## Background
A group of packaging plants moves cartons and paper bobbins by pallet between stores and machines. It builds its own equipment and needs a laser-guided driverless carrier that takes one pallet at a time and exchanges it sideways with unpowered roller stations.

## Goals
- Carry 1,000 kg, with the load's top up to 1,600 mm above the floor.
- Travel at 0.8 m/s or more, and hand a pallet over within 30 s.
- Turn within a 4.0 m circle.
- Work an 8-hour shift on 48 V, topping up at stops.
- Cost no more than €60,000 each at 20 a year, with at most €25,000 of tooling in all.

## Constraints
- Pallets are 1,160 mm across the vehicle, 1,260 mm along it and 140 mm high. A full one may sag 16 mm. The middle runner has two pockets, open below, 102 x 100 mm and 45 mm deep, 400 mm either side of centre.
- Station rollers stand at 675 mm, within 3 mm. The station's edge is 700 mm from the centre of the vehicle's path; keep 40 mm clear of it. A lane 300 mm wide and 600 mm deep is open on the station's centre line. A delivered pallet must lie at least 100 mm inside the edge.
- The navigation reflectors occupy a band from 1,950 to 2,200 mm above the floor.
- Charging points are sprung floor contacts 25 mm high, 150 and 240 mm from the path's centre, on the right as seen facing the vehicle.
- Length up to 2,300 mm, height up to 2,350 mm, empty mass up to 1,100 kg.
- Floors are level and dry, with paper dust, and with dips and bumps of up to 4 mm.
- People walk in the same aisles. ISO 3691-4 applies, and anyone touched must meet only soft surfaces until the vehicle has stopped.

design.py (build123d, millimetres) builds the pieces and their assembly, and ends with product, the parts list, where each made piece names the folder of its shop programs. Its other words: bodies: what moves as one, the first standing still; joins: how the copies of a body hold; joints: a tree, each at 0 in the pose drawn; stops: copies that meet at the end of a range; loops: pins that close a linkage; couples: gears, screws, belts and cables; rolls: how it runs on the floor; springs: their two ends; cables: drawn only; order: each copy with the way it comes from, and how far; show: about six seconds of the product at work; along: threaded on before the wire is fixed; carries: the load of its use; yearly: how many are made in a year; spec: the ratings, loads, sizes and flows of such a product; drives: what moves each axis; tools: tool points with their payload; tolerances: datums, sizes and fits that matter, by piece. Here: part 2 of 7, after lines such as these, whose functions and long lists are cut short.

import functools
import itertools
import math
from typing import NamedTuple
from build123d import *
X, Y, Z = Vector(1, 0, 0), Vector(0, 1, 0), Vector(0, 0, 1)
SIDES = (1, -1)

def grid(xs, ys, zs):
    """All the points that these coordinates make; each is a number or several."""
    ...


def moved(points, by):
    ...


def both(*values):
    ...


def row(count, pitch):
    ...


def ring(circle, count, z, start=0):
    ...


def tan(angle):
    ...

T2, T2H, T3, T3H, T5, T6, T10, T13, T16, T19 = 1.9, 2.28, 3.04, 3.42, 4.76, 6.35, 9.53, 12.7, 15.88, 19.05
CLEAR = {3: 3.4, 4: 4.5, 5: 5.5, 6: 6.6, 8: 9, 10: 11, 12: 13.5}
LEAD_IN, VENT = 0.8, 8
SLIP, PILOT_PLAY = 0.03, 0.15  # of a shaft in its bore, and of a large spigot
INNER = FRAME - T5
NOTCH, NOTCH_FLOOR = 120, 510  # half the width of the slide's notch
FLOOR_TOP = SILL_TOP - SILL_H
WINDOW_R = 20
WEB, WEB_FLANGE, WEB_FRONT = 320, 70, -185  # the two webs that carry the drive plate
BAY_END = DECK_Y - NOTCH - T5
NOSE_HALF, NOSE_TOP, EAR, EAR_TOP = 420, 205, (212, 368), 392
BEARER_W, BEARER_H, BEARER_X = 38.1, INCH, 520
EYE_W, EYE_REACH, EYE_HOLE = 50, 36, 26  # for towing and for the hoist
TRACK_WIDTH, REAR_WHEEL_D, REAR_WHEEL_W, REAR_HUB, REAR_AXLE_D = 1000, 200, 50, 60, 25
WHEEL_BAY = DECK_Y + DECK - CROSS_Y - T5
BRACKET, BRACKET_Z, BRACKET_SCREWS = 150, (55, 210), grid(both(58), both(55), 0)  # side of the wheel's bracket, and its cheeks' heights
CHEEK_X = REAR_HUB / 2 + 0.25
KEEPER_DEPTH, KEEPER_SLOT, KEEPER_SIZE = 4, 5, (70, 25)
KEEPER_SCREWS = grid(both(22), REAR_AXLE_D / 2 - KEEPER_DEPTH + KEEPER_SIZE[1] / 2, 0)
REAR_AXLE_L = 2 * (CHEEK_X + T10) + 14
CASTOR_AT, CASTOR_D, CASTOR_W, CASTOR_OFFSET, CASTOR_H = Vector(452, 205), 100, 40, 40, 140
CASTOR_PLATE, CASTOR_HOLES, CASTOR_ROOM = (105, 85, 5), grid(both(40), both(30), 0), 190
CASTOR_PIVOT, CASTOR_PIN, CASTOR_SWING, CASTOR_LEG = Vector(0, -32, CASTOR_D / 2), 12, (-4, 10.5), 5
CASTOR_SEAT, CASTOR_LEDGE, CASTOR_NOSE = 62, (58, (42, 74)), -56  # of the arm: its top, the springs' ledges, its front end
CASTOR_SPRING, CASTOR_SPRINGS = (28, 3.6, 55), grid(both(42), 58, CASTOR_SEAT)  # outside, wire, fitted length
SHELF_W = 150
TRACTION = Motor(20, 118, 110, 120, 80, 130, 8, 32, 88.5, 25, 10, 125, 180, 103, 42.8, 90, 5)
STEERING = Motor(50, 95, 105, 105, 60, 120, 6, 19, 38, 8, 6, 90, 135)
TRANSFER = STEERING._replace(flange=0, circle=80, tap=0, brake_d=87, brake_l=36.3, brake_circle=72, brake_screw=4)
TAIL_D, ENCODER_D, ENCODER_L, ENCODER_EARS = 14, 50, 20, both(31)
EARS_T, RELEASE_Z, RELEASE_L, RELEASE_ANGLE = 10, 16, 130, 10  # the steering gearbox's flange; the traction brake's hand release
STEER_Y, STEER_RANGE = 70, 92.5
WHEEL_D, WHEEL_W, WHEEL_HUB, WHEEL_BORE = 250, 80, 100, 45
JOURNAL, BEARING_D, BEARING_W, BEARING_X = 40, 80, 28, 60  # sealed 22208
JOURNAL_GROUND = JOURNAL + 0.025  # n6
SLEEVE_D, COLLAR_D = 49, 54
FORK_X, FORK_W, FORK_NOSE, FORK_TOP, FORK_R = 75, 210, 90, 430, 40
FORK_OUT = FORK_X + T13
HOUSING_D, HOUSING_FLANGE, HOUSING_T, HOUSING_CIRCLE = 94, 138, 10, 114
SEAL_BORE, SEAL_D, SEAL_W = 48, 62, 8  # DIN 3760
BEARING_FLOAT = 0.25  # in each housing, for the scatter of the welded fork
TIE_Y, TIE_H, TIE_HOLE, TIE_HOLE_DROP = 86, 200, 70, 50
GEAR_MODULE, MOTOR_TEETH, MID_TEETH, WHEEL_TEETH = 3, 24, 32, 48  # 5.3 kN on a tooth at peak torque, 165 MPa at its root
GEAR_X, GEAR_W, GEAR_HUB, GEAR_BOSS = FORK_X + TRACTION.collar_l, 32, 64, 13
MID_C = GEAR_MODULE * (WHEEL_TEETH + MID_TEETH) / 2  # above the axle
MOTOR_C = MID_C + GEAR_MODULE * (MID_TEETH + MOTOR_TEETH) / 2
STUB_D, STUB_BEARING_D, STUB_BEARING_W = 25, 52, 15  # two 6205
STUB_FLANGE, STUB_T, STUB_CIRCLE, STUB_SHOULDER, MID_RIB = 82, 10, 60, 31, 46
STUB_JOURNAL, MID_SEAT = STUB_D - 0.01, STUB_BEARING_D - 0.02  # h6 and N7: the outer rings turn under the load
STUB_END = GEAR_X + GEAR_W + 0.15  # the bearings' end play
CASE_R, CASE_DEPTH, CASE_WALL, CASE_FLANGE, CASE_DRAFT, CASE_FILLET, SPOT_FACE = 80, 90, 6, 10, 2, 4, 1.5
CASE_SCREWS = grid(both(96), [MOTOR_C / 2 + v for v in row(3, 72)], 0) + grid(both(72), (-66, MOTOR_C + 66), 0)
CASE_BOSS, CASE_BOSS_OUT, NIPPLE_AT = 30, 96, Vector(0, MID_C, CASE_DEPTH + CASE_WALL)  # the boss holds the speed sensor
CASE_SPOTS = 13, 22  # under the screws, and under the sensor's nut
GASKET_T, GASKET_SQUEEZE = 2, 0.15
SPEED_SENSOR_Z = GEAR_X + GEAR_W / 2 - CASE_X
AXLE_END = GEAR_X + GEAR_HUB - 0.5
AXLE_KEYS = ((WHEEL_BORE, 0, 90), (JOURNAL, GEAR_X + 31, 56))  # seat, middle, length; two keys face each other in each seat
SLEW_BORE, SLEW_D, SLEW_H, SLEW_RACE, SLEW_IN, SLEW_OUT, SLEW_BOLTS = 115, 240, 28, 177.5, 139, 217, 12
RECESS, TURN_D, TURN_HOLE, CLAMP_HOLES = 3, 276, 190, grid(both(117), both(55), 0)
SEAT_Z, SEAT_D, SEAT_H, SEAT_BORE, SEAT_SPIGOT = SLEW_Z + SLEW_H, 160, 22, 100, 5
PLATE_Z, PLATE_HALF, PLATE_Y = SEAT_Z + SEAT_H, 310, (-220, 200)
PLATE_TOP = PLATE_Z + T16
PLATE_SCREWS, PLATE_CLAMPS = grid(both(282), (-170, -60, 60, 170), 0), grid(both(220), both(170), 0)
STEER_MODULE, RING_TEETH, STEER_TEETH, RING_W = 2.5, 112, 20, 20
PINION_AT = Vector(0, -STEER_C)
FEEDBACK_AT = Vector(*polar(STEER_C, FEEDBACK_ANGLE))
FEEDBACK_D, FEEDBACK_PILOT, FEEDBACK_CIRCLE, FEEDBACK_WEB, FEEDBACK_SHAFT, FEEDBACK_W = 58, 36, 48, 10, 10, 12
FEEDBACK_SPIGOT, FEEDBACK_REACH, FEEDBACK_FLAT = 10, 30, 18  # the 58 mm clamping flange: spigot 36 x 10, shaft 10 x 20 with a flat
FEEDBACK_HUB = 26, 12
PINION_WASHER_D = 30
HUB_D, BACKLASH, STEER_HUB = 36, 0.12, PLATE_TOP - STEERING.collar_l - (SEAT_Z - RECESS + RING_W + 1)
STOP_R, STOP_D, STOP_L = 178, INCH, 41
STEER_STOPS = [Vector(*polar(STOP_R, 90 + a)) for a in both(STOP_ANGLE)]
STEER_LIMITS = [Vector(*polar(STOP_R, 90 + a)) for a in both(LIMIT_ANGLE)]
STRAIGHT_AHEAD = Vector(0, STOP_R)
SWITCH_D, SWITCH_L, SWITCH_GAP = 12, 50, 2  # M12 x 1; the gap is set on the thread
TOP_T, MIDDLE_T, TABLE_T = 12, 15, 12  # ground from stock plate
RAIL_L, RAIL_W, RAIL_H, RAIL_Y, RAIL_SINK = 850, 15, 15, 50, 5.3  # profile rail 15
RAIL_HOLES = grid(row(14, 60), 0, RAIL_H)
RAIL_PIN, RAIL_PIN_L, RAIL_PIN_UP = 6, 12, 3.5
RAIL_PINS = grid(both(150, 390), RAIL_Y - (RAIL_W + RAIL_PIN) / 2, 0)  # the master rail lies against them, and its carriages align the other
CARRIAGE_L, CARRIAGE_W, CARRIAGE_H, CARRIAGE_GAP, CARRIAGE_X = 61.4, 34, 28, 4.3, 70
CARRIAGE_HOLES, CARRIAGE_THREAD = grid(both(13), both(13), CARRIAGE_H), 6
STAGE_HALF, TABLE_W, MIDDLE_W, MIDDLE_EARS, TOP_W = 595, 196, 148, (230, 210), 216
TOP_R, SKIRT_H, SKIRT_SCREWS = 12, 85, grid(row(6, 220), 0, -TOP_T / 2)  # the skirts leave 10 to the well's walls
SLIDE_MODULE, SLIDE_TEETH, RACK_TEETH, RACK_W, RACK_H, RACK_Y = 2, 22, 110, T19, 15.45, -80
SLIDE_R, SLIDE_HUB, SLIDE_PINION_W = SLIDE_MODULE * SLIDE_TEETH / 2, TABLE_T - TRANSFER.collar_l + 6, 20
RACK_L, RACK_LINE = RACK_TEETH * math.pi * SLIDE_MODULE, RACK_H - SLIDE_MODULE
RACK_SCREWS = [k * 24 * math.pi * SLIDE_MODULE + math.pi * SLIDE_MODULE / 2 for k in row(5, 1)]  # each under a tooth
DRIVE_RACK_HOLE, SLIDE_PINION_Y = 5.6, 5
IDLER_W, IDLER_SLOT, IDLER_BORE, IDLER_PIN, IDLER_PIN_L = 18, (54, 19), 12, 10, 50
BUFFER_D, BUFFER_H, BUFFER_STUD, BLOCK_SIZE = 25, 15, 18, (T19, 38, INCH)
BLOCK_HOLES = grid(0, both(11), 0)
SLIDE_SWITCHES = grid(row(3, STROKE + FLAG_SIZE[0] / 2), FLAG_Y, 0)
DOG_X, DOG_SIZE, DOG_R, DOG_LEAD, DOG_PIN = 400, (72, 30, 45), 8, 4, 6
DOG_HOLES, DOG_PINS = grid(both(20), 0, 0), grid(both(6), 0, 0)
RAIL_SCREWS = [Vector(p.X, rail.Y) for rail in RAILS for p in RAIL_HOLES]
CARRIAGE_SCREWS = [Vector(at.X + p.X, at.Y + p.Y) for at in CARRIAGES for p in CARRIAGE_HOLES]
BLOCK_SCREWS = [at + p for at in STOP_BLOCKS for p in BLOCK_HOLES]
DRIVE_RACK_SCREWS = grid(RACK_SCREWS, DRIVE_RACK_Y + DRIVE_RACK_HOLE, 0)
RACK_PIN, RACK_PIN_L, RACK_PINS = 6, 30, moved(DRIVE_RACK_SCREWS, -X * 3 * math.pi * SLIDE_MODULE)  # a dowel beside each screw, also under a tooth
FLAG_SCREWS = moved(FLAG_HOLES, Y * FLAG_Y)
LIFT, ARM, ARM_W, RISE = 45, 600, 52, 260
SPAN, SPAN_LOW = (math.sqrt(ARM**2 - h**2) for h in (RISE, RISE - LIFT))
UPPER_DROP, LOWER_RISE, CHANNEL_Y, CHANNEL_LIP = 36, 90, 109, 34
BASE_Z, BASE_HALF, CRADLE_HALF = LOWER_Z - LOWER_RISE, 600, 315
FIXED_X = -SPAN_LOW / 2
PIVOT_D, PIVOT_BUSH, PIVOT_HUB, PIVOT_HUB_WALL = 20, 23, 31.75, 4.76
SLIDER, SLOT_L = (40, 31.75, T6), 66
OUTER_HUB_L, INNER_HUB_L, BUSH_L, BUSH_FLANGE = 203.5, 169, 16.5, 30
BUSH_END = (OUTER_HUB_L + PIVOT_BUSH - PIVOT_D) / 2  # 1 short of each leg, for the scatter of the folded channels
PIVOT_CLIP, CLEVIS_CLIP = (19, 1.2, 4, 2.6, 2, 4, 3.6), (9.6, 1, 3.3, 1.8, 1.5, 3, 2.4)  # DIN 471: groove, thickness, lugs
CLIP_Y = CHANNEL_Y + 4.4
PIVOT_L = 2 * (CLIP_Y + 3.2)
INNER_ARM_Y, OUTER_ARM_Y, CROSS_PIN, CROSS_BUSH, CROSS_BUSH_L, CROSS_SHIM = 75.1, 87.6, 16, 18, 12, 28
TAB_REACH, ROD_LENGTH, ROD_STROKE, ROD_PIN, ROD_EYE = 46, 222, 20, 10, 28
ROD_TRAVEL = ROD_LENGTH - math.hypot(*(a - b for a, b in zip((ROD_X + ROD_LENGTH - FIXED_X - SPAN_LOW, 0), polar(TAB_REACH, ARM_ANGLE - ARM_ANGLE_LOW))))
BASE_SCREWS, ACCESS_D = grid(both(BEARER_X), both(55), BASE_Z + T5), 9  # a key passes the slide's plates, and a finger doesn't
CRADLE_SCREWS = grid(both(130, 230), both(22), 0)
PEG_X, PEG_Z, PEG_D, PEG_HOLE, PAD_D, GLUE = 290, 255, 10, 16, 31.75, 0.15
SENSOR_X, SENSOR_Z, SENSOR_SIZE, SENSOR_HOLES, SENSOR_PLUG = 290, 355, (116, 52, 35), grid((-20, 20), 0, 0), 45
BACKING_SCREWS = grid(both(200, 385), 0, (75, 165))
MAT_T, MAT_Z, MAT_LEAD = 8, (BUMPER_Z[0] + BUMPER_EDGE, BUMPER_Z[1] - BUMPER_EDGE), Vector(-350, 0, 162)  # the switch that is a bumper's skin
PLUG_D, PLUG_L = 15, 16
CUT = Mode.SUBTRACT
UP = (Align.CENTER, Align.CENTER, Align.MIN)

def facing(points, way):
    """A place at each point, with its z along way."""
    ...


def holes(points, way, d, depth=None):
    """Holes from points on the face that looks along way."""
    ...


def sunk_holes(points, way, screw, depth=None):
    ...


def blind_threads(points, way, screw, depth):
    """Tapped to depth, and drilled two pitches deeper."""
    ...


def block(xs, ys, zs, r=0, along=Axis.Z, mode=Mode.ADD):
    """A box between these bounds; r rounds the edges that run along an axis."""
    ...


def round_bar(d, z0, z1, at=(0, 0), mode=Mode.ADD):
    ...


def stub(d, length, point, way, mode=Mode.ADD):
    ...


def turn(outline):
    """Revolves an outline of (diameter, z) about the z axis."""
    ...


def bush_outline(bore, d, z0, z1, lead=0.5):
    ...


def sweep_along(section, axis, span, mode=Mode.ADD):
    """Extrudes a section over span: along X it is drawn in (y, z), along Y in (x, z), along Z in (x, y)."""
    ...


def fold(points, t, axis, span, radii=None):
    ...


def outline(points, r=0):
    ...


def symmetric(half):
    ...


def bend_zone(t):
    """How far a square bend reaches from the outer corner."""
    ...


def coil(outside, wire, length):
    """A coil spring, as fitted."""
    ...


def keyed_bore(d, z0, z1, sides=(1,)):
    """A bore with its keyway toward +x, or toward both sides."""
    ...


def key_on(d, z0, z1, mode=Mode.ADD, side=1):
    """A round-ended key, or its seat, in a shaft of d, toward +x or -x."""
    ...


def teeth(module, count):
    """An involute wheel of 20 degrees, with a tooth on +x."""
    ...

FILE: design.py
def make_right_web():
    """Its inner face is x = 0 and the steering axis y = 0."""
    front, back, top = WEB_FRONT - STEER_Y, BAY_END - STEER_Y, PLATE_TOP + T6
    low = top - bend_zone(T6) - 4
    with BuildPart() as web:
        sweep_along(outline([(front, FLOOR_TOP), (back, FLOOR_TOP), (back, 330), (PLATE_Y[1] + 30, low), (front, low)]), X, (0, T6))
        fold([(T6, low - 5), (T6, top), (-WEB_FLANGE, top)], T6, Y, PLATE_Y)
        for ys, zs in (((front + 45, -55), (80, 440)), ((60, 270), (190, 420)), ((320, back - 45), (80, 290))):
            block((0, T6), ys, zs, WINDOW_R, Axis.X, CUT)
        holes([(p.X - WEB, p.Y, top) for p in PLATE_SCREWS if p.X > 0], Z, CLEAR[10], T6)
    return web.part


def make_left_web():
    with BuildPart() as web:
        add(mirror(make_right_web(), Plane.YZ, mode=Mode.PRIVATE))
    return web.part


def make_nose_plate():
    with BuildPart() as nose:
        half = [(NOSE_HALF, FLOOR_TOP), (NOSE_HALF, NOSE_TOP), (EAR[1], NOSE_TOP), (EAR[1], EAR_TOP), (EAR[0], EAR_TOP), (EAR[0], NOSE_TOP)]
        sweep_along(outline(symmetric(half), 6), Y, (0, T5))
        block(both(160), (0, T5), (75, 165), WINDOW_R, Axis.Y, CUT)
        holes(BACKING_SCREWS, -Y, CLEAR[6])
        holes(grid(both(PEG_X), 0, PEG_Z) + grid(both(SENSOR_X - SENSOR_PLUG), 0, SENSOR_Z) + [MAT_LEAD], -Y, PEG_HOLE)
        holes([(x + p.X, 0, SENSOR_Z) for x in both(SENSOR_X) for p in SENSOR_HOLES], -Y, CLEAR[5])
    return nose.part


def make_lift_bearer():
    with BuildPart() as bearer:
        block(both(BEARER_W / 2), both(NOTCH), (-BEARER_H, 0))
        holes([(0, p.Y, 0) for p in BASE_SCREWS if p.X > 0], Z, 8)
    return bearer.part


def make_tow_eye():
    """It stands on x = 0."""
    with BuildPart() as eye:
        with BuildSketch():
            Rectangle(EYE_REACH, EYE_W, align=(Align.MIN, Align.CENTER))
            with Locations((EYE_REACH, 0)):
                Circle(EYE_W / 2)
                Circle(EYE_HOLE / 2, mode=CUT)
        extrude(amount=T10 / 2, both=True)
    return eye.part


# ---------------------------------------------------------------- support castors
# A castor's swivel axis is the z axis, and its wheel stands on z = 0 and trails toward +y.


def make_castor_shelf():
    """It spans from a web to the side frame."""
    with BuildPart() as shelf:
        block((WEB + T6 - CASTOR_AT.X, INNER - CASTOR_AT.X), both(SHELF_W / 2), (0, T10))
        holes(CASTOR_HOLES, -Z, 8)
    return shelf.part


def make_castor_plate():
    """With its kingpin; the balls of the swivel are drawn as a collar."""
    length, w, t = CASTOR_PLATE
    under = CASTOR_H - t
    with BuildPart() as plate:
        block(both(length / 2), both(w / 2), (under, CASTOR_H), 8)
        holes(moved(CASTOR_HOLES, Z * CASTOR_H), Z, CLEAR[8])
        turn([(0, under), (30, under), (30, under - 8), (50, under - 8), (50, under - 13), (0, under - 13)])
    return plate.part


def castor_arm_top(y, swing):
    """The height of the arm's upper face at y, when it has swung up."""
    return CASTOR_PIVOT.Z + (CASTOR_SEAT - CASTOR_PIVOT.Z) / math.cos(math.radians(swing)) + (y - CASTOR_PIVOT.Y) * tan(swing)


def make_castor_fork():
    """A post in each spring stops the arm's way up, and a bar over its nose the way down."""
    top, roof, leg, (reach, ys) = CASTOR_H - CASTOR_PLATE[2] - 0.1, CASTOR_SEAT + CASTOR_SPRING[2], CASTOR_W / 2 + CASTOR_LEG + 2.2, CASTOR_LEDGE
    with BuildPart() as fork:
        round_bar(72, roof - 1, top)
        block(both(leg), (0, ys[1]), (roof, roof + 8))
        block(both(reach), ys, (roof, roof + 8), 12)
        for p in CASTOR_SPRINGS:
            round_bar(14, castor_arm_top(p.Y + 7, CASTOR_SWING[1]), roof, p)
        side_view = outline([(CASTOR_NOSE, 38), (-16, 38), (18, roof + 5), (-22, roof + 5), (CASTOR_NOSE, 78)], 4)
        for side in SIDES:
            sweep_along(side_view, X, (side * leg, side * (leg + CASTOR_LEG)))
        stub(CASTOR_PIN, 2 * leg, CASTOR_PIVOT - X * leg, X)
        block(both(leg), (CASTOR_NOSE + 6, CASTOR_NOSE + 14), (castor_arm_top(CASTOR_NOSE + 6, CASTOR_SWING[0]), 74))
        round_bar(30.1, top - 8, top, mode=CUT)
        round_bar(50.1, top - 13, top - 7.8, mode=CUT)
    return fork.part


def make_castor_arm():
    leg, (reach, ys) = CASTOR_W / 2 + 2.1, CASTOR_LEDGE
    with BuildPart() as arm:
        for side in SIDES:
            block((side * leg, side * (leg + CASTOR_LEG)), (CASTOR_NOSE, ys[1]), (2 * CASTOR_PIVOT.Z - CASTOR_SEAT, CASTOR_SEAT), 3, Axis.X)
            block((side * leg, side * reach), ys, (CASTOR_SEAT - 8, CASTOR_SEAT), 6)
        stub(15, 2 * leg, (-leg, CASTOR_OFFSET, CASTOR_D / 2), X)
        holes([CASTOR_PIVOT], X, CASTOR_PIN + 0.1, reach)
    return arm.part


def make_castor_spring():
    with BuildPart() as spring:
        coil(*CASTOR_SPRING)
    return spring.part


def make_castor_wheel():
    """Its axis is the z axis."""
    half = [(15.1, CASTOR_W / 2 + 2), (32, CASTOR_W / 2 + 2), (36, 8), (0.7 * CASTOR_D, 8), (0.75 * CASTOR_D, CASTOR_W / 2), (CASTOR_D - 6, CASTOR_W / 2), (CASTOR_D, CASTOR_W / 2 - 3)]
    with BuildPart() as wheel:
        turn([*half, *[(d, -z) for d, z in reversed(half)]])
    return wheel.part


# ---------------------------------------------------------------- rear wheels


def make_wheel_cheek():
    with BuildPart() as cheek:
        block(both(BRACKET / 2), [z - REAR_WHEEL_D / 2 for z in BRACKET_Z], (0, T10))
        holes([(0, 0, T10)], Z, REAR_AXLE_D)
        holes(KEEPER_SCREWS, -Z, 6)
    return cheek.part


def make_wheel_top():
    """It joins two cheeks to a bracket; its wide holes let the wheel be set straight."""
    with BuildPart() as top:
        block(both(BRACKET / 2), both(BRACKET / 2), (0, T10))
        holes(BRACKET_SCREWS, -Z, CLEAR[12])
    return top.part


def make_wheel_seat():
    """It spans from the cross plate to the rear bulkhead."""
    with BuildPart() as seat:
        block(both(BRACKET / 2), both(WHEEL_BAY / 2), (0, T13))
        holes(BRACKET_SCREWS, -Z, 10)
    return seat.part


def make_rear_axle():
    """z = 0 is its inner end."""
    d, slot = REAR_AXLE_D - SLIP, REAR_AXLE_L - 2 * (CHEEK_X + T10)
    with BuildPart() as axle:
        turn([(0, 0), (d - 2, 0), (d, 1), (d, REAR_AXLE_L - 1), (d - 2, REAR_AXLE_L), (0, REAR_AXLE_L)])
        block(both(d), (REAR_AXLE_D / 2 - KEEPER_DEPTH, d), (slot - KEEPER_SLOT + 0.1, slot + 0.1), mode=CUT)
    return axle.part


def make_keeper():
    with BuildPart() as keeper:
        with BuildSketch():
            with Locations((0, KEEPER_SCREWS[0].Y)):
                RectangleRounded(*KEEPER_SIZE, 3)
        extrude(amount=T5)
        holes(KEEPER_SCREWS, -Z, CLEAR[6])
    return keeper.part


def make_tread(d, w):
    with BuildPart() as tread:
        Cylinder(d / 2, w)
        fillet(tread.edges().filter_by(GeomType.CIRCLE), 4)
        Cylinder(0.44 * d, w, mode=CUT)
    return tread.part


def wheel_centre(d, w, boss, hub):
    """Rim, web, six ribs and boss of a cast-iron wheel."""
    half = [(boss, hub / 2), (boss, 5), (0.8 * d, 5), (0.8 * d, w / 2), (0.88 * d, w / 2)]
    turn([(0, hub / 2), *half, *[(u, -z) for u, z in reversed(half)], (0, -hub / 2)])
    with PolarLocations(0.2 * d + boss / 4, 6, 30):
        Box(0.4 * d - boss / 2 + 2, 6, 0.7 * w)


def make_rear_wheel():
    with BuildPart() as wheel:
        wheel_centre(REAR_WHEEL_D, REAR_WHEEL_W, 62, REAR_HUB - 1)
        Cylinder(24, REAR_HUB, mode=CUT)
        for side in SIDES:
            round_bar(52.1, side * 14.4, side * REAR_HUB, mode=CUT)
    return wheel.part


def make_rear_bearings():
    """Two sealed 6205 and the spacer between them."""
    with BuildPart() as bearings:
        Cylinder(REAR_AXLE_D / 2 + 3, REAR_HUB)
        for side in SIDES:
            round_bar(52, side * 14.5, side * (REAR_HUB / 2 - 0.8))
        Cylinder(REAR_AXLE_D / 2, REAR_HUB, mode=CUT)
    return bearings.part


# ---------------------------------------------------------------- gear motors, brakes and encoders, bought
# The mounting face is z = 0, the shaft points to +z and the leads leave at -x.


def gearbox_holes(m):
    return ring(m.circle, 4, 0, 45)


def brake_holes(m):
    return ring(m.brake_circle, 3, 0, 60)


def motor_end(m):
    return -m.box_l - m.case_l


def tail_holes(m):
    return ring(m.brake_circle, 3, motor_end(m))


def motor_port(m):
    """Where the power lead leaves, and its way."""
    if m == TRACTION:
        return Vector(-m.case_d / 2 - 12, 0, -m.box_l - 60), Z
    return Vector(-m.case_d / 2 - 24, 0, motor_end(m) + 24), -X


def make_gearbox(m):
    with BuildPart() as box:
        turn([(0, 4), (m.pilot - 1 - SLIP, 4), (m.pilot - SLIP, 3.5), (m.pilot - SLIP, 0), (m.box_d, 0), (m.box_d, -22), (m.box_d - 6, -25), (m.box_d - 6, 22 - m.box_l), (m.box_d, 19 - m.box_l), (m.box_d, -m.box_l), (0, -m.box_l)])
        if m.flange:
            block(both(m.flange / 2), both(m.flange / 2), (-EARS_T if m == STEERING else -20, 0), 14)
        round_bar(m.shaft_d + 10.1, -20, 4, mode=CUT)  # output bearing and lip seal
        round_bar(m.box_d - 24, 24 - m.box_l, -20, mode=CUT)  # the planets' room
        round_bar(TAIL_D + 0.1, -m.box_l, 0, mode=CUT)
        holes(gearbox_holes(m), Z, CLEAR[m.screw] if m == STEERING else m.screw, 2 * m.screw + 2)
    return box.part


def make_gearbox_output(m):
    """Planet carrier and keyed shaft."""
    with BuildPart() as shaft:
        round_bar(m.box_d - 25, 24.5 - m.box_l, -20.2)
        turn([(0, -21), (m.shaft_d + 10, -21), (m.shaft_d + 10, m.collar_l), (m.shaft_d, m.collar_l), (m.shaft_d, m.shaft_l - LEAD_IN), (m.shaft_d - 2 * LEAD_IN, m.shaft_l), (0, m.shaft_l)])
        key_on(m.shaft_d, m.collar_l + 3, m.shaft_l - 3)
        round_bar(TAIL_D + 1, -m.box_l, 45 - m.box_l, mode=CUT)
        if m.tap:
            holes([(0, 0, m.shaft_l)], Z, m.tap, 2 * m.tap + 4)
    return shaft.part


def make_motor_stator(m):
    end, (port, way) = motor_end(m), motor_port(m)
    with BuildPart() as stator:
        turn([(0, -m.box_l), (m.case_d, -m.box_l), (m.case_d, -m.box_l - 14), (m.case_d - 3, -m.box_l - 14), (m.case_d - 3, end + 42), (m.case_d, end + 42), (m.case_d, end), (0, end)])
        centre = port - way * (10 if way == -X else 30)
        block((-m.case_d / 2 + 8, -m.case_d / 2 - (22 if m == TRACTION else 14)), both(20), (centre.Z - 20, centre.Z + 20), 4, Axis.X)
        stub(19, 12, port, -way)
        round_bar(0.6 * m.case_d + 1, end + 18, -m.box_l - 14, mode=CUT)  # air gap and brush gear
        round_bar(TAIL_D + 0.1, end if m.brake_d else end + 4, -m.box_l, mode=CUT)
        if m.brake_d:
            holes(tail_holes(m), -Z, m.brake_screw, 12)
    return stator.part


def make_motor_rotor(m):
    """Shaft with the sun wheel, armature and commutator."""
    end = motor_end(m)
    tail = end - m.brake_l - ENCODER_L + 3 if m.brake_d else end + 5
    with BuildPart() as rotor:
        round_bar(TAIL_D, tail, 44 - m.box_l)
        round_bar(0.6 * m.case_d, end + 48, -m.box_l - 14.2)
        round_bar(0.35 * m.case_d, end + 18.2, end + 48)
        if m.brake_d:
            key_on(TAIL_D, end - 19, end - 2)
    return rotor.part


def make_brake(m):
    """Coil body, armature plate and sleeves; z = 0 lies on the motor."""
    with BuildPart() as brake:
        turn([(31, 7.2), (m.brake_d - 1, 7.2), (m.brake_d - 1, 13.4), (m.brake_d, 13.4), (m.brake_d, m.brake_l - 1), (m.brake_d - 2, m.brake_l), (TAIL_D + 4, m.brake_l), (TAIL_D + 4, 20.3), (31, 20.3)])
        for p in brake_holes(m):
            round_bar(m.brake_screw + 4, 0, 8, p)
        holes(brake_holes(m), -Z, CLEAR[m.brake_screw])
        holes(grid(0, ENCODER_EARS, m.brake_l), Z, 3, 8)
        stub(9, 8, (m.brake_d / 2 - 2, 0, 26), X)
        if m == TRACTION:
            for side in SIDES:
                holes([(side * m.brake_d / 2, 0, RELEASE_Z)], X * side, 5.1, 5)
    return brake.part


def make_brake_lever():
    """The hand release: a yoke that draws the armature plate back. It has no latch, so the brake's springs return it."""
    r = TRACTION.brake_d / 2 + 1
    with BuildPart() as lever:
        turn(bush_outline(2 * r, 2 * r + 8, RELEASE_Z - 4, RELEASE_Z + 4))
        split(bisect_by=Plane.XZ.offset(-5))
        for side in SIDES:
            stub(5, 7, (side * (r + 2), 0, RELEASE_Z), -X * side)
        stub(7, RELEASE_L - r - 2, (0, -r - 2, RELEASE_Z), -Y)
        with Locations((0, -RELEASE_L, RELEASE_Z)):
            Sphere(12.5)
    return lever.part


def make_brake_disc(m):
    with BuildPart() as disc:
        round_bar(m.brake_circle - m.brake_screw - 6, 0.1, 7.1)
        round_bar(30, 0.1, 20.1)
        keyed_bore(TAIL_D, 0, 21)
    return disc.part


def make_encoder():
    with BuildPart() as encoder:
        with BuildSketch():
            SlotCenterToCenter(2 * ENCODER_EARS[0], 10, rotation=90)
        extrude(amount=2)
        round_bar(ENCODER_D, 0, ENCODER_L)
        fillet(encoder.edges().group_by(Axis.Z)[-1], 2)
        stub(9, 8, (ENCODER_D / 2 - 2, 0, ENCODER_L / 2), X)
        round_bar(TAIL_D + 6.2, 0, ENCODER_L - 2, mode=CUT)
        holes(grid(0, ENCODER_EARS, 2), Z, CLEAR[3], 2)
    return encoder.part


def make_encoder_hub():
    with BuildPart() as hub:
        turn(bush_outline(TAIL_D, TAIL_D + 6, 0.3, ENCODER_L - 2.3))
    return hub.part


# ---------------------------------------------------------------- drive wheel and fork
# The wheel and its axle have z = 0 in the middle of the wheel.


def make_drive_wheel():
    with BuildPart() as wheel:
        wheel_centre(WHEEL_D, WHEEL_W, 82, WHEEL_HUB)
        keyed_bore(WHEEL_BORE, -WHEEL_HUB, WHEEL_HUB, SIDES)
    return wheel.part


def make_drive_axle():
    seat, journal, plain, outer = WHEEL_BORE - SLIP, JOURNAL_GROUND, JOURNAL - SLIP, BEARING_X + BEARING_W
    with BuildPart() as axle:
        turn([
            (0, -outer), (journal - 2, -outer), (journal, 1 - outer), (journal, -BEARING_X), (SLEEVE_D, -BEARING_X), (COLLAR_D, 2 - BEARING_X), (COLLAR_D, -WHEEL_HUB / 2),
            (seat, -WHEEL_HUB / 2), (seat, BEARING_X - 3), (seat - 2, BEARING_X - 2), (journal, BEARING_X - 2), (journal, outer + 1), (plain, outer + 2),
            (plain, AXLE_END - 1), (plain - 2, AXLE_END), (0, AXLE_END),
        ])
        for (d, middle, length), side in itertools.product(AXLE_KEYS, SIDES):
            key_on(d, middle - length / 2, middle + length / 2, CUT, side)
        blind_threads([(0, 0, AXLE_END)], Z, 10, 24)
    return axle.part


def make_wheel_sleeve():
    with BuildPart() as sleeve:
        turn(bush_outline(WHEEL_BORE + 0.1, COLLAR_D - 2, 0, BEARING_X - WHEEL_HUB / 2))
    return sleeve.part


def gear_sleeve_outline():
    """Its outer end leads the seal's lip on."""
    bore, d, end = JOURNAL + 0.1, SEAL_BORE, GEAR_X - BEARING_X - BEARING_W
    return [(bore, 0.5), (bore + 1, 0), (d - 1, 0), (d, 0.5), (d, end - 2.5), (d - 2, end), (bore + 1, end), (bore, end - 0.5)]


def make_gear_sleeve():
    """Hardened and ground: the shaft seal runs on it."""
    with BuildPart() as sleeve:
        turn(gear_sleeve_outline())
    return sleeve.part


def make_shaft_seal():
    """Its back is z = 0, and its lip looks toward the gears. Its steel case and spring are left out"""
    lip, d = SEAL_BORE - 0.6, SEAL_D + 0.2
    with BuildPart() as seal:
        turn([(lip + 3, 0), (d - 1, 0), (d, 1), (d, SEAL_W), (d - 3, SEAL_W), (d - 3, 2), (lip + 5, 2), (lip + 5, SEAL_W - 1), (lip + 2, SEAL_W - 1), (lip, SEAL_W - 2)])
    return seal.part


def make_end_washer():
    with BuildPart() as washer:
        round_bar(COLLAR_D, 0, T5)
        holes([(0, 0, T5)], Z, CLEAR[10])
    return washer.part


def make_bearing_ring(bore, d, w, outer):
    """A ring of a rolling bearing; its rollers or balls are drawn as a ridge on the inner one."""
    race, m = (bore + d) / 2, w / 2
    with BuildPart() as part:
        if outer:
            turn([(race - 5.8, 0.6), (race + 6, 0.6), (race + 6, 0), (d - 1, 0), (d, 0.5), (d, w - 0.5), (d - 1, w), (race + 6, w), (race + 6, w - 0.6),
                  (race - 5.8, w - 0.6), (race - 5.8, m + 4.05), (race + 4.1, m), (race - 5.8, m - 4.05)])
        else:
            turn([(bore, 0.5), (bore + 1, 0), (race - 6, 0), (race - 6, m - 4.05), (race + 4, m), (race - 6, m + 4.05), (race - 6, w), (bore + 1, w), (bore, w - 0.5)])
    return part.part


def make_bearing_housing():
    """z = 0 lies on the cheek's outer face. The one in the gear case takes the shaft seal, and is bedded in flange sealant with its screws."""
    spigot, nose = HOUSING_D - SLIP, BEARING_X - FORK_OUT
    floor, seat = nose + BEARING_W + BEARING_FLOAT, HOUSING_T - SEAL_W
    with BuildPart() as housing:
        turn([
            (SEAL_D + 0.8, HOUSING_T), (HOUSING_FLANGE - 1, HOUSING_T), (HOUSING_FLANGE, HOUSING_T - 0.5), (HOUSING_FLANGE, 0), (spigot, 0), (spigot, nose + 1), (spigot - 2, nose),
            (BEARING_D + 1.6, nose), (BEARING_D, nose + LEAD_IN), (BEARING_D, floor), (SEAL_D - 4, floor), (SEAL_D - 4, seat), (SEAL_D, seat), (SEAL_D, HOUSING_T - 1),
        ])
        sunk_holes(ring(HOUSING_CIRCLE, 4, HOUSING_T, 45), Z, 8)
    return housing.part


def fork_cheek():
    """The axle is the origin, and +y is up."""
    with BuildSketch() as shape:
        with Locations((0, -FORK_NOSE)):
            Rectangle(FORK_W, FORK_NOSE + FORK_TOP - WHEEL_D / 2, align=(Align.CENTER, Align.MIN))
        fillet(shape.vertices().group_by(Axis.Y)[0], FORK_R)
        Circle(HOUSING_D / 2, mode=CUT)
    extrude(shape.sketch, amount=T13)
    holes(ring(HOUSING_CIRCLE, 4, T13, 45), Z, 8)


def make_motor_cheek():
    """It is the back of the gear case."""
    with BuildPart() as cheek:
        fork_cheek()
        holes([(0, MID_C, T13)], Z, STUB_D)
        holes(moved(ring(STUB_CIRCLE, 4, T13, 45), Y * MID_C), Z, 8)
        holes([(0, MOTOR_C, T13)], Z, TRACTION.pilot)
        holes(moved(gearbox_holes(TRACTION), Y * MOTOR_C), -Z, CLEAR[TRACTION.screw])
        holes(CASE_SCREWS, -Z, 6)
    return cheek.part


def make_open_cheek():
    with BuildPart() as cheek:
        fork_cheek()
        block(both(TRACTION.case_d / 2 + 5), (MOTOR_C - TRACTION.case_d / 2 - 6, MOTOR_C + TRACTION.case_d / 2 + 25), (0, T13), 10, mode=CUT)
    return cheek.part


def make_fork_tie():
    with BuildPart() as tie:
        block(both(FORK_X), (-TIE_H, 0), (0, T6))
        holes([(0, -TIE_HOLE_DROP, T6)], Z, TIE_HOLE)
    return tie.part


def drive_gear(count, bore, sides):
    """Its hub points away from the cheek."""
    sweep_along(teeth(GEAR_MODULE, count), Z, (0, GEAR_W))
    round_bar(bore + 2 * GEAR_BOSS, GEAR_W, GEAR_HUB)
    keyed_bore(bore, 0, GEAR_HUB, sides)


def make_motor_gear():
    with BuildPart() as gear:
        drive_gear(MOTOR_TEETH, TRACTION.shaft_d, (1,))
    return gear.part


def make_wheel_gear():
    with BuildPart() as gear:
        drive_gear(WHEEL_TEETH, JOURNAL, SIDES)
    return gear.part


def middle_gear_outline():
    """A bearing is pressed in from each side, against a rib."""
    tip, deep = GEAR_MODULE * (MID_TEETH + 2), STUB_BEARING_W
    half = [(MID_RIB, deep), (MID_SEAT, deep), (MID_SEAT, LEAD_IN), (MID_SEAT + 2 * LEAD_IN, 0), (tip, 0)]
    return [*half, *[(d, GEAR_W - z) for d, z in reversed(half)]]


def make_middle_gear():
    with BuildPart() as gear:
        turn(middle_gear_outline())
        extrude(teeth(GEAR_MODULE, MID_TEETH), amount=GEAR_W, dir=Z, mode=Mode.INTERSECT)
    return gear.part


def gear_stub_outline():
    """z = 0 lies on the cheek's outer face."""
    pilot, seat, end = STUB_D - SLIP, GEAR_X - FORK_OUT, STUB_END - FORK_OUT
    return [
        (0, -STUB_T), (pilot - 2, -STUB_T), (pilot, 1 - STUB_T), (pilot, 0), (STUB_FLANGE, 0), (STUB_FLANGE, STUB_T - 0.5), (STUB_FLANGE - 1, STUB_T),
        (STUB_SHOULDER, STUB_T), (STUB_SHOULDER, seat), (STUB_JOURNAL, seat), (STUB_JOURNAL, end - 1), (STUB_JOURNAL - 2, end), (0, end),
    ]


def make_gear_stub():
    """It carries the middle gear."""
    with BuildPart() as pin:
        turn(gear_stub_outline())
        sunk_holes(ring(STUB_CIRCLE, 4, STUB_T, 45), Z, 8)
        blind_threads([(0, 0, STUB_END - FORK_OUT)], Z, 6, 20)
    return pin.part


def case_flange(stock=0):
    with BuildSketch() as shape:
        with Locations((0, MOTOR_C / 2)):
            RectangleRounded(FORK_W + 2 * stock, MOTOR_C + 2 * (FORK_NOSE + stock), FORK_R + stock)
    return shape.sketch


def case_room(wall=0, below=0):
    """The room round the gears, grown by wall, from below the joint face up."""
    with BuildPart(mode=Mode.PRIVATE) as room:
        with BuildSketch(Plane.XY.offset(-below)):
            with Locations((0, MOTOR_C / 2)):
                SlotCenterToCenter(MOTOR_C, 2 * (CASE_R + wall + below * tan(CASE_DRAFT)), rotation=90)
        extrude(amount=CASE_DEPTH + wall + below, taper=CASE_DRAFT)
        fillet(room.edges().group_by(Axis.Z)[-1], CASE_FILLET + wall)
    return room.part


def case_casting(stock=0):
    """The gear case with this stock under and round its flange; the axle is the origin."""
    with BuildPart() as casting:
        extrude(Pos(0, 0, -stock) * case_flange(stock), amount=CASE_FLANGE + stock, taper=CASE_DRAFT if stock else 0)
        add(case_room(CASE_WALL))
        with BuildSketch():
            with Locations((-CASE_R, 0)):
                RectangleRounded(2 * (CASE_BOSS_OUT + 2 - CASE_R), CASE_BOSS + 4, CASE_FILLET)
        extrude(amount=SPEED_SENSOR_Z + CASE_BOSS / 2, taper=CASE_DRAFT)
        foot = casting.faces().filter_by(Plane.XY).filter_by_position(Axis.Z, CASE_FLANGE - 0.1, CASE_FLANGE + 0.1)[0]
        fillet(foot.inner_wires()[0].edges(), CASE_FILLET - 1)
        add(case_room(0, stock), mode=CUT)
    return casting.part


def make_gear_case():
    """It is a third filled with semi-fluid grease."""
    with BuildPart() as case:
        add(case_casting())
        with Locations(*moved(CASE_SCREWS, Z * CASE_FLANGE)):
            CounterBoreHole(CLEAR[6] / 2, CASE_SPOTS[0] / 2, SPOT_FACE)
        with Locations(*facing([(-CASE_BOSS_OUT - 3, 0, SPEED_SENSOR_Z)], -X)):
            CounterBoreHole(SWITCH_D / 2, CASE_SPOTS[1] / 2, 3, CASE_R / 2)
        holes([NIPPLE_AT], Z, 6, 2 * CASE_WALL)
    return case.part


def make_case_gasket():
    with BuildPart() as gasket:
        extrude(case_flange(), amount=GASKET_T)
        with BuildSketch():
            with Locations((0, MOTOR_C / 2)):
                SlotCenterToCenter(MOTOR_C, 2 * CASE_R, rotation=90)
        extrude(amount=GASKET_T, mode=CUT)
        holes(CASE_SCREWS, -Z, CLEAR[6])
    return gasket.part


# ---------------------------------------------------------------- steering


def make_turning_plate():
    with BuildPart() as plate:
        with BuildSketch():
            Circle(TURN_D / 2)
            with Locations((0, STOP_R / 2)):
                SlotCenterToCenter(STOP_R, 44, rotation=90)
            Circle(TURN_HOLE / 2, mode=CUT)
        extrude(amount=T16)
        round_bar(SLEW_D + PILOT_PLAY, T16 - RECESS, T16, mode=CUT)
        holes(ring(SLEW_OUT, SLEW_BOLTS, T16 - RECESS), Z, 8)
        holes([(0, STOP_R, T16)], Z, CLEAR[10])
        holes(CLAMP_HOLES, -Z, CLEAR[6])
    return plate.part


def make_slewing_ring(outer):
    """The row of crossed rollers is drawn as a ridge on the inner ring."""
    race, m = SLEW_RACE, SLEW_H / 2
    with BuildPart() as part:
        if outer:
            turn([(race + 0.5, 0), (SLEW_D - 2, 0), (SLEW_D, 1), (SLEW_D, SLEW_H - 1), (SLEW_D - 2, SLEW_H), (race + 0.5, SLEW_H), (race + 0.5, m + 8), (race + 16.1, m), (race + 0.5, m - 8)])
            holes(ring(SLEW_OUT, SLEW_BOLTS, SLEW_H), Z, CLEAR[8])
        else:
            turn([(SLEW_BORE, 1), (SLEW_BORE + 2, 0), (race - 0.5, 0), (race - 0.5, m - 8), (race + 16, m), (race - 0.5, m + 8), (race - 0.5, SLEW_H), (SLEW_BORE + 2, SLEW_H), (SLEW_BORE, SLEW_H - 1)])
            holes(ring(SLEW_IN, SLEW_BOLTS, SLEW_H, 15), Z, 8)
    return part.part


def ring_gear_outline():
    tip, seat = STEER_MODULE * (RING_TEETH + 2), SLEW_D + PILOT_PLAY
    return [(TURN_HOLE, RECESS), (seat, RECESS), (seat, 0.5), (seat + 1, 0), (tip, 0), (tip, RING_W), (TURN_HOLE, RING_W)]


def make_ring_gear():
    with BuildPart() as gear:
        turn(ring_gear_outline())
        extrude(teeth(STEER_MODULE, RING_TEETH), amount=RING_W, dir=Z, mode=Mode.INTERSECT)
        sunk_holes(ring(SLEW_OUT, SLEW_BOLTS, RING_W), Z, 8)
    return gear.part

def make_steering_seat():
    """Its two spigots centre the slewing ring under the drive plate."""
    spigot, top = SLEW_BORE - PILOT_PLAY, SEAT_H + SEAT_SPIGOT
    with BuildPart() as seat:
        turn([
            (SEAT_BORE, 2 - SEAT_SPIGOT), (SEAT_BORE + 4, -SEAT_SPIGOT), (spigot - 2, -SEAT_SPIGOT), (spigot, 1 - SEAT_SPIGOT), (spigot, 0), (SEAT_D, 0),
            (SEAT_D, SEAT_H), (spigot, SEAT_H), (spigot, top - 1), (spigot - 2, top), (SEAT_BORE + 4, top), (SEAT_BORE, top - 2),
        ])
        holes(ring(SLEW_IN, SLEW_BOLTS, SEAT_H, 15), Z, CLEAR[8])
    return seat.part


def make_drive_plate():
    """The steering axis is the origin, on its underside."""
    with BuildPart() as plate:
        block(both(PLATE_HALF), PLATE_Y, (0, T16), 12)
        holes([(0, 0, T16)], Z, SLEW_BORE)
        holes([PINION_AT], -Z, STEERING.pilot)
        holes([FEEDBACK_AT], -Z, FEEDBACK_PILOT)
        round_bar(FEEDBACK_D + 4, FEEDBACK_WEB, T16, FEEDBACK_AT, CUT)
        holes(ring(SLEW_IN, SLEW_BOLTS, T16, 15), Z, CLEAR[8])
        holes(moved(gearbox_holes(STEERING), PINION_AT), -Z, STEERING.screw)
        sunk_holes(moved(ring(FEEDBACK_CIRCLE, 3, 0), FEEDBACK_AT), -Z, 4)
        holes(PLATE_SCREWS, -Z, 10)
        holes(PLATE_CLAMPS, -Z, CLEAR[6])
        holes(STEER_STOPS, -Z, CLEAR[10])
        holes([*STEER_LIMITS, STRAIGHT_AHEAD], -Z, SWITCH_D)
    return plate.part


def make_stop_post():
    with BuildPart() as post:
        turn([(0, 0), (STOP_D - 1.6, 0), (STOP_D, LEAD_IN), (STOP_D, STOP_L - LEAD_IN), (STOP_D - 1.6, STOP_L), (0, STOP_L)])
        blind_threads([(0, 0, 0)], -Z, 10, 24)
    return post.part


def pinion(module, count, hub, width):
    """The hub's end is z = 0; a set screw bears on the shaft, square to the key."""
    round_bar(HUB_D, 0, hub)
    sweep_along(teeth(module, count), Z, (hub, hub + width))
    keyed_bore(STEERING.shaft_d, 0, hub + width)
    holes([(0, HUB_D / 2, hub / 2)], Y, 5, HUB_D / 2)


def make_steering_pinion():
    with BuildPart() as gear:
        pinion(STEER_MODULE, STEER_TEETH, STEER_HUB, RING_W + 2)
    return gear.part


def make_pinion_washer():
    with BuildPart() as washer:
        round_bar(PINION_WASHER_D, 0, T3)
        holes([(0, 0, T3)], Z, CLEAR[STEERING.tap])
    return washer.part


def make_feedback_pinion():
    """Its hub, which ends at z = 0, lies toward the encoder."""
    hub, length = FEEDBACK_HUB
    with BuildPart() as gear:
        round_bar(hub, 0, length)
        sweep_along(teeth(STEER_MODULE, STEER_TEETH), Z, (length, length + FEEDBACK_W))
        holes([(0, 0, 0)], -Z, FEEDBACK_SHAFT)
        for way in (X, Y):
            holes([way * hub / 2 + Z * length / 2], way, 4, hub / 2)
    return gear.part


def make_angle_encoder():
    """Its flange is z = 0 and its shaft points to +z."""
    with BuildPart() as encoder:
        turn([(0, -48), (FEEDBACK_D - 4, -48), (FEEDBACK_D, -46), (FEEDBACK_D, 0), (FEEDBACK_PILOT - SLIP, 0), (FEEDBACK_PILOT - SLIP, FEEDBACK_SPIGOT - 1), (FEEDBACK_PILOT - 2, FEEDBACK_SPIGOT), (0, FEEDBACK_SPIGOT)])
        round_bar(PLUG_D, -48 - PLUG_L, -48)
        round_bar(FEEDBACK_SHAFT + 0.1, -20, FEEDBACK_SPIGOT, mode=CUT)
        round_bar(30.2, -20, -10, mode=CUT)
        holes(ring(FEEDBACK_CIRCLE, 3, 0, 180), Z, 4, 8)
    return encoder.part


def make_angle_encoder_shaft():
    with BuildPart() as shaft:
        round_bar(30, -19.9, -10.1)
        round_bar(FEEDBACK_SHAFT, -11, FEEDBACK_REACH)
        block(both(FEEDBACK_SHAFT), (FEEDBACK_SHAFT / 2 - 1, FEEDBACK_SHAFT), (FEEDBACK_REACH - FEEDBACK_FLAT, FEEDBACK_REACH), mode=CUT)
    return shaft.part


# ---------------------------------------------------------------- scissor lift


def pivot_holes(z):
    """The fixed pivot and the sliders' slot, through both legs of a channel."""
    with BuildSketch() as shape:
        with Locations((FIXED_X, z)):
            Circle(PIVOT_D / 2 + 0.1)
        with Locations((FIXED_X + (SPAN + SPAN_LOW) / 2, z)):
            RectangleRounded(SLOT_L, SLIDER[1] + 0.3, 2)
    sweep_along(shape.sketch, Y, both(CHANNEL_Y), CUT)


def make_lift_base():
    top = LOWER_RISE + CHANNEL_LIP
    with BuildPart() as base:
        fold([(-CHANNEL_Y, top), (-CHANNEL_Y, 0), (CHANNEL_Y, 0), (CHANNEL_Y, top)], T5, X, both(BASE_HALF))
        sweep_along(outline(symmetric([(150, 55), (225, top), (225, top + 9)])), Y, both(CHANNEL_Y), CUT)
        pivot_holes(LOWER_RISE)
        for xs in ((-460, -170), both(140), (170, 460)):
            block(xs, both(CHANNEL_Y - 45), (0, T5), WINDOW_R, mode=CUT)
        holes([(p.X, p.Y, T5) for p in BASE_SCREWS], Z, CLEAR[8], T5)
    return base.part


def make_lift_cradle():
    """The channel under the table."""
    low = -UPPER_DROP - CHANNEL_LIP
    with BuildPart() as cradle:
        fold([(CHANNEL_Y, low), (CHANNEL_Y, 0), (-CHANNEL_Y, 0), (-CHANNEL_Y, low)], T5, X, both(CRADLE_HALF))
        pivot_holes(-UPPER_DROP)
        block(both(95), (SLIDE_PINION_Y - 58, SLIDE_PINION_Y + 58), (-T5, 0), WINDOW_R, mode=CUT)
        holes([SLIDE_SWITCHES[1]], Z, SWITCH_D + 2, T5)
        holes(CRADLE_SCREWS, Z, CLEAR[8], T5)
    return cradle.part


def scissor_arm(centre):
    with BuildSketch() as shape:
        SlotCenterToCenter(ARM, ARM_W)
    extrude(shape.sketch, amount=T10)
    holes(grid(both(ARM / 2), 0, T10), Z, PIVOT_HUB + 0.25)
    holes([(0, 0, T10)], Z, centre)


def make_inner_arm():
    with BuildPart() as arm:
        scissor_arm(12)
    return arm.part


def make_outer_arm():
    with BuildPart() as arm:
        scissor_arm(CROSS_BUSH)
    return arm.part


def pivot_hub(length):
    """It is reamed right through once its frame is welded, so that both bushes lie in line."""
    turn(bush_outline(PIVOT_BUSH, PIVOT_HUB, -length / 2, length / 2, LEAD_IN))


def make_outer_hub():
    with BuildPart() as hub:
        pivot_hub(OUTER_HUB_L)
    return hub.part


def make_inner_hub():
    """Short enough to pass between the outer arms."""
    with BuildPart() as hub:
        pivot_hub(INNER_HUB_L)
    return hub.part


def make_collar_bush():
    """Pressed into an inner hub, which ends at z = 0; its collar makes up the outer hub's length."""
    bore, seat, end = PIVOT_D + 0.05, PIVOT_BUSH + 0.05, BUSH_END - INNER_HUB_L / 2
    with BuildPart() as bush:
        turn([(bore, -BUSH_L + 2), (seat - 1, -BUSH_L + 2), (seat, -BUSH_L + 3), (seat, 0), (BUSH_FLANGE, 0), (BUSH_FLANGE, end - 0.5), (BUSH_FLANGE - 1, end), (bore + 1, end), (bore, end - 0.5)])
    return bush.part


def make_cross_shim():
    """It is picked from sheet of 0.6 to 3.4 to suit the welded frames, so that the cross bush keeps its end play."""
    with BuildPart() as shim:
        round_bar(CROSS_SHIM, 0, T2)
        Hole(6.1)
    return shim.part


def make_anchor_tube():
    with BuildPart() as tube:
        Cylinder(PIVOT_HUB / 2, 2 * (CHANNEL_Y - T5))
        Hole(PIVOT_HUB / 2 - PIVOT_HUB_WALL)
    return tube.part


def make_rod_tab():
    with BuildPart() as tab:
        with BuildSketch():
            Circle(PIVOT_HUB / 2 + 9)
            with Locations((TAB_REACH / 2, 0)):
                SlotCenterToCenter(TAB_REACH, 26)
        extrude(amount=T6 / 2, both=True)
        holes([(0, 0, 0)], Z, PIVOT_HUB + 0.25)
        holes([(TAB_REACH, 0, 0)], Z, ROD_PIN)
    return tab.part


def make_pivot_shaft():
    (groove, clip), at = PIVOT_CLIP[:2], CLIP_Y
    d = PIVOT_D - 2 * SLIP
    half = [(d, at - 0.05), (groove, at - 0.05), (groove, at + clip + 0.05), (d, at + clip + 0.05), (d, PIVOT_L / 2 - 1), (d - 2, PIVOT_L / 2), (0, PIVOT_L / 2)]
    with BuildPart() as shaft:
        turn([*half, *[(u, -z) for u, z in reversed(half)]])
    return shaft.part


def make_pivot_slider():
    with BuildPart() as slider:
        Box(*SLIDER, align=UP)
        holes([(0, 0, 0)], -Z, PIVOT_D)
    return slider.part


def make_shoulder_screw():
    """z = 0 is the end of its shoulder."""
    top = CROSS_BUSH_L + 0.15
    with BuildPart() as screw:
        turn([(0, -18), (10, -18), (12, -17), (12, 0), (CROSS_PIN - SLIP, 0), (CROSS_PIN - SLIP, top), (24, top), (24, top + 10), (22, top + 11), (0, top + 11)])
        with BuildSketch(Plane.XY.offset(top + 11)):
            RegularPolygon(4, 6, major_radius=False)
        extrude(amount=-6, mode=CUT)
    return screw.part


def make_clevis_pin():
    """Its head lies above z = 0."""
    d, groove, near, far = ROD_PIN - 2 * SLIP, CLEVIS_CLIP[0], -ROD_EYE - 0.1, -ROD_EYE - 0.2 - CLEVIS_CLIP[1]
    with BuildPart() as pin:
        turn([(0, 3), (15, 3), (16, 2.5), (16, 0), (d, 0), (d, near), (groove, near), (groove, far), (d, far), (d, -ROD_EYE - 3), (d - 2, -ROD_EYE - 4), (0, -ROD_EYE - 4)])
    return pin.part


def rod_eye(z, way):
    """A slotted eye with its pin along y."""
    block(both(13), both(ROD_EYE / 2), (z - way * 22, z + way * 12), 6, Axis.Y)
    block(both(14), both(T6 / 2 + 0.15), (z - way * 15, z + way * 13), mode=CUT)
    holes([(0, 0, z)], Y, ROD_PIN + 0.1, ROD_EYE)


def make_push_rod_case():
    """Its rear pin is the origin, and its motor lies at +x."""
    with BuildPart() as case:
        with BuildSketch(Plane.XY.offset(22)):
            with Locations((23, 0)):
                SlotCenterToCenter(46, 52)
        extrude(amount=45)
        round_bar(38, 67, ROD_LENGTH - 48)
        round_bar(42, 67, 155, (46, 0))
        rod_eye(0, -1)
        stub(9, 8, (46, -25, 45), -Y)
        round_bar(25.1, 50, ROD_LENGTH, mode=CUT)
    return case.part


def make_push_rod():
    with BuildPart() as rod:
        round_bar(25, 50 + ROD_TRAVEL, ROD_LENGTH - 22)
        rod_eye(ROD_LENGTH, 1)
    return rod.part


# ---------------------------------------------------------------- transfer slide
# The plates' top faces are z = 0.


def key_holes():
    """The holes through which the lift is bolted down. The plates have no windows, which would shear a finger."""
    holes([(p.X, p.Y, 0) for p in BASE_SCREWS], Z, ACCESS_D)


def make_table():
    with BuildPart() as table:
        block(both(STAGE_HALF), both(TABLE_W / 2), (-TABLE_T, 0), 8)
        key_holes()
        holes([(0, SLIDE_PINION_Y, 0)], Z, TRANSFER.pilot + 0.4)
        sunk_holes(moved(gearbox_holes(TRANSFER), Y * SLIDE_PINION_Y), Z, TRANSFER.screw)
        sunk_holes(CRADLE_SCREWS, Z, 8)
        holes(RAIL_SCREWS, Z, 4)
        holes(RAIL_PINS, Z, RAIL_PIN)
        holes(SLIDE_SWITCHES, Z, SWITCH_D)
        sunk_holes(grid(RACK_SCREWS, RACK_Y, -TABLE_T), -Z, 5)
    return table.part


def make_middle_plate():
    with BuildPart() as plate:
        with BuildSketch():
            Rectangle(2 * STAGE_HALF, MIDDLE_W)
            Rectangle(*MIDDLE_EARS)
        extrude(amount=-MIDDLE_T)
        fillet(plate.edges().filter_by(Axis.Z), 8)
        block(both(IDLER_SLOT[0] / 2), (RACK_Y - IDLER_SLOT[1] / 2, RACK_Y + IDLER_SLOT[1] / 2), (-MIDDLE_T, 0), 2, mode=CUT)
        key_holes()
        holes([(0, -MIDDLE_EARS[1] / 2, -MIDDLE_T / 2)], -Y, IDLER_PIN, IDLER_PIN_L)
        holes(RAIL_SCREWS, Z, 4)
        holes(RAIL_PINS, Z, RAIL_PIN)
        holes(CARRIAGE_SCREWS, Z, CLEAR[4])  # plain holes leave carriages and drive rack room to settle
        holes(DRIVE_RACK_SCREWS, Z, CLEAR[5])
        holes(RACK_PINS, Z, RACK_PIN)
        sunk_holes(FLAG_SCREWS, Z, 4)
        holes(BLOCK_SCREWS, Z, 5)
    return plate.part


def make_top_plate():
    """Thick enough to bear the push rod when a dog misses its notch."""
    with BuildPart() as plate:
        block(both(STAGE_HALF), both(TOP_W / 2), (-TOP_T, 0), TOP_R)
        key_holes()
        holes(CARRIAGE_SCREWS, Z, CLEAR[4])
        holes(BLOCK_HOLES, Z, 5)
        sunk_holes(grid([-x for x in RACK_SCREWS], RACK_Y, 0), Z, 5)
        for x in both(DOG_X):
            holes(moved(DOG_HOLES, X * x), Z, 8)
            holes(moved(DOG_PINS, X * x), Z, DOG_PIN)
        for side in SIDES:
            blind_threads(moved(SKIRT_SCREWS, Y * side * TOP_W / 2), Y * side, 4, 8)
    return plate.part


def make_skirt():
    """It hangs from the top plate's edge, y = 0, and keeps fingers from the idler, the racks and the middle plate's ears."""
    with BuildPart() as skirt:
        block(both(STAGE_HALF - TOP_R), (0, T2), (-SKIRT_H, 0), 3, Axis.Y)
        holes(SKIRT_SCREWS, -Y, CLEAR[4])
    return skirt.part


def rail_section(play):
    w, waist = RAIL_W / 2 + play, RAIL_W / 2 - 2 + play
    return outline(symmetric([(w, -play), (w, 6.7), (waist, 8.7), (waist, 10.2), (w, 12), (w, RAIL_H - 0.8 + play), (w - 0.8, RAIL_H + play)]))


def make_rail():
    with BuildPart() as rail:
        sweep_along(rail_section(0), X, both(RAIL_L / 2))
        with Locations(*RAIL_HOLES):
            CounterBoreHole(CLEAR[4] / 2, 3.75, RAIL_SINK)
    return rail.part


def make_carriage():
    with BuildPart() as carriage:
        block(both(20), both(CARRIAGE_W / 2), (CARRIAGE_GAP, CARRIAGE_H), 0.6, Axis.X)
        block(both(CARRIAGE_L / 2), both(CARRIAGE_W / 2 - 0.5), (CARRIAGE_GAP + 0.3, CARRIAGE_H - 1))  # end caps with their wipers
        sweep_along(rail_section(0.05), X, both(CARRIAGE_L), CUT)
        blind_threads(CARRIAGE_HOLES, Z, 4, CARRIAGE_THREAD)
    return carriage.part


def rack_teeth():
    """Its back is z = 0 and its teeth point up, with a gap in the middle."""
    pitch, root = math.pi * SLIDE_MODULE, RACK_LINE - 1.25 * SLIDE_MODULE
    half = lambda z: pitch / 4 - BACKLASH / 2 - (z - RACK_LINE) * tan(20)
    flanks = [(x + side * half(z), z) for x in row(RACK_TEETH, pitch) for side, z in ((-1, root), (-1, RACK_H), (1, RACK_H), (1, root))]
    sweep_along(outline([(-RACK_L / 2, root), *flanks, (RACK_L / 2, root), (RACK_L / 2, 0), (-RACK_L / 2, 0)][::-1]), Y, both(RACK_W / 2))


def make_rack():
    with BuildPart() as rack:
        rack_teeth()
        blind_threads(grid(RACK_SCREWS, 0, 0), -Z, 5, 8.8)
    return rack.part


def make_drive_rack():
    """It is dowelled to the middle plate once its mesh is set."""
    with BuildPart() as rack:
        rack_teeth()
        holes(grid([-x for x in RACK_SCREWS], RACK_W / 2, DRIVE_RACK_HOLE), Y, 5)
        holes(grid([-p.X for p in RACK_PINS], RACK_W / 2, DRIVE_RACK_HOLE), Y, RACK_PIN)
    return rack.part


def make_slide_pinion():
    with BuildPart() as gear:
        pinion(SLIDE_MODULE, SLIDE_TEETH, SLIDE_HUB, SLIDE_PINION_W)
    return gear.part


def make_idler():
    with BuildPart() as idler:
        sweep_along(teeth(SLIDE_MODULE, SLIDE_TEETH), Z, both(IDLER_W / 2))
        Hole(IDLER_BORE / 2)
    return idler.part


def make_stop_block():
    """Two carry the buffers on the middle plate, and a third under the top plate strikes them."""
    w, length, h = BLOCK_SIZE
    with BuildPart() as stop:
        Box(w, length, h, align=UP)
        sunk_holes(moved(BLOCK_HOLES, Z * h), Z, 5)
        holes([(-w / 2, 0, CARRIAGE_H / 2)], -X, 6)
    return stop.part
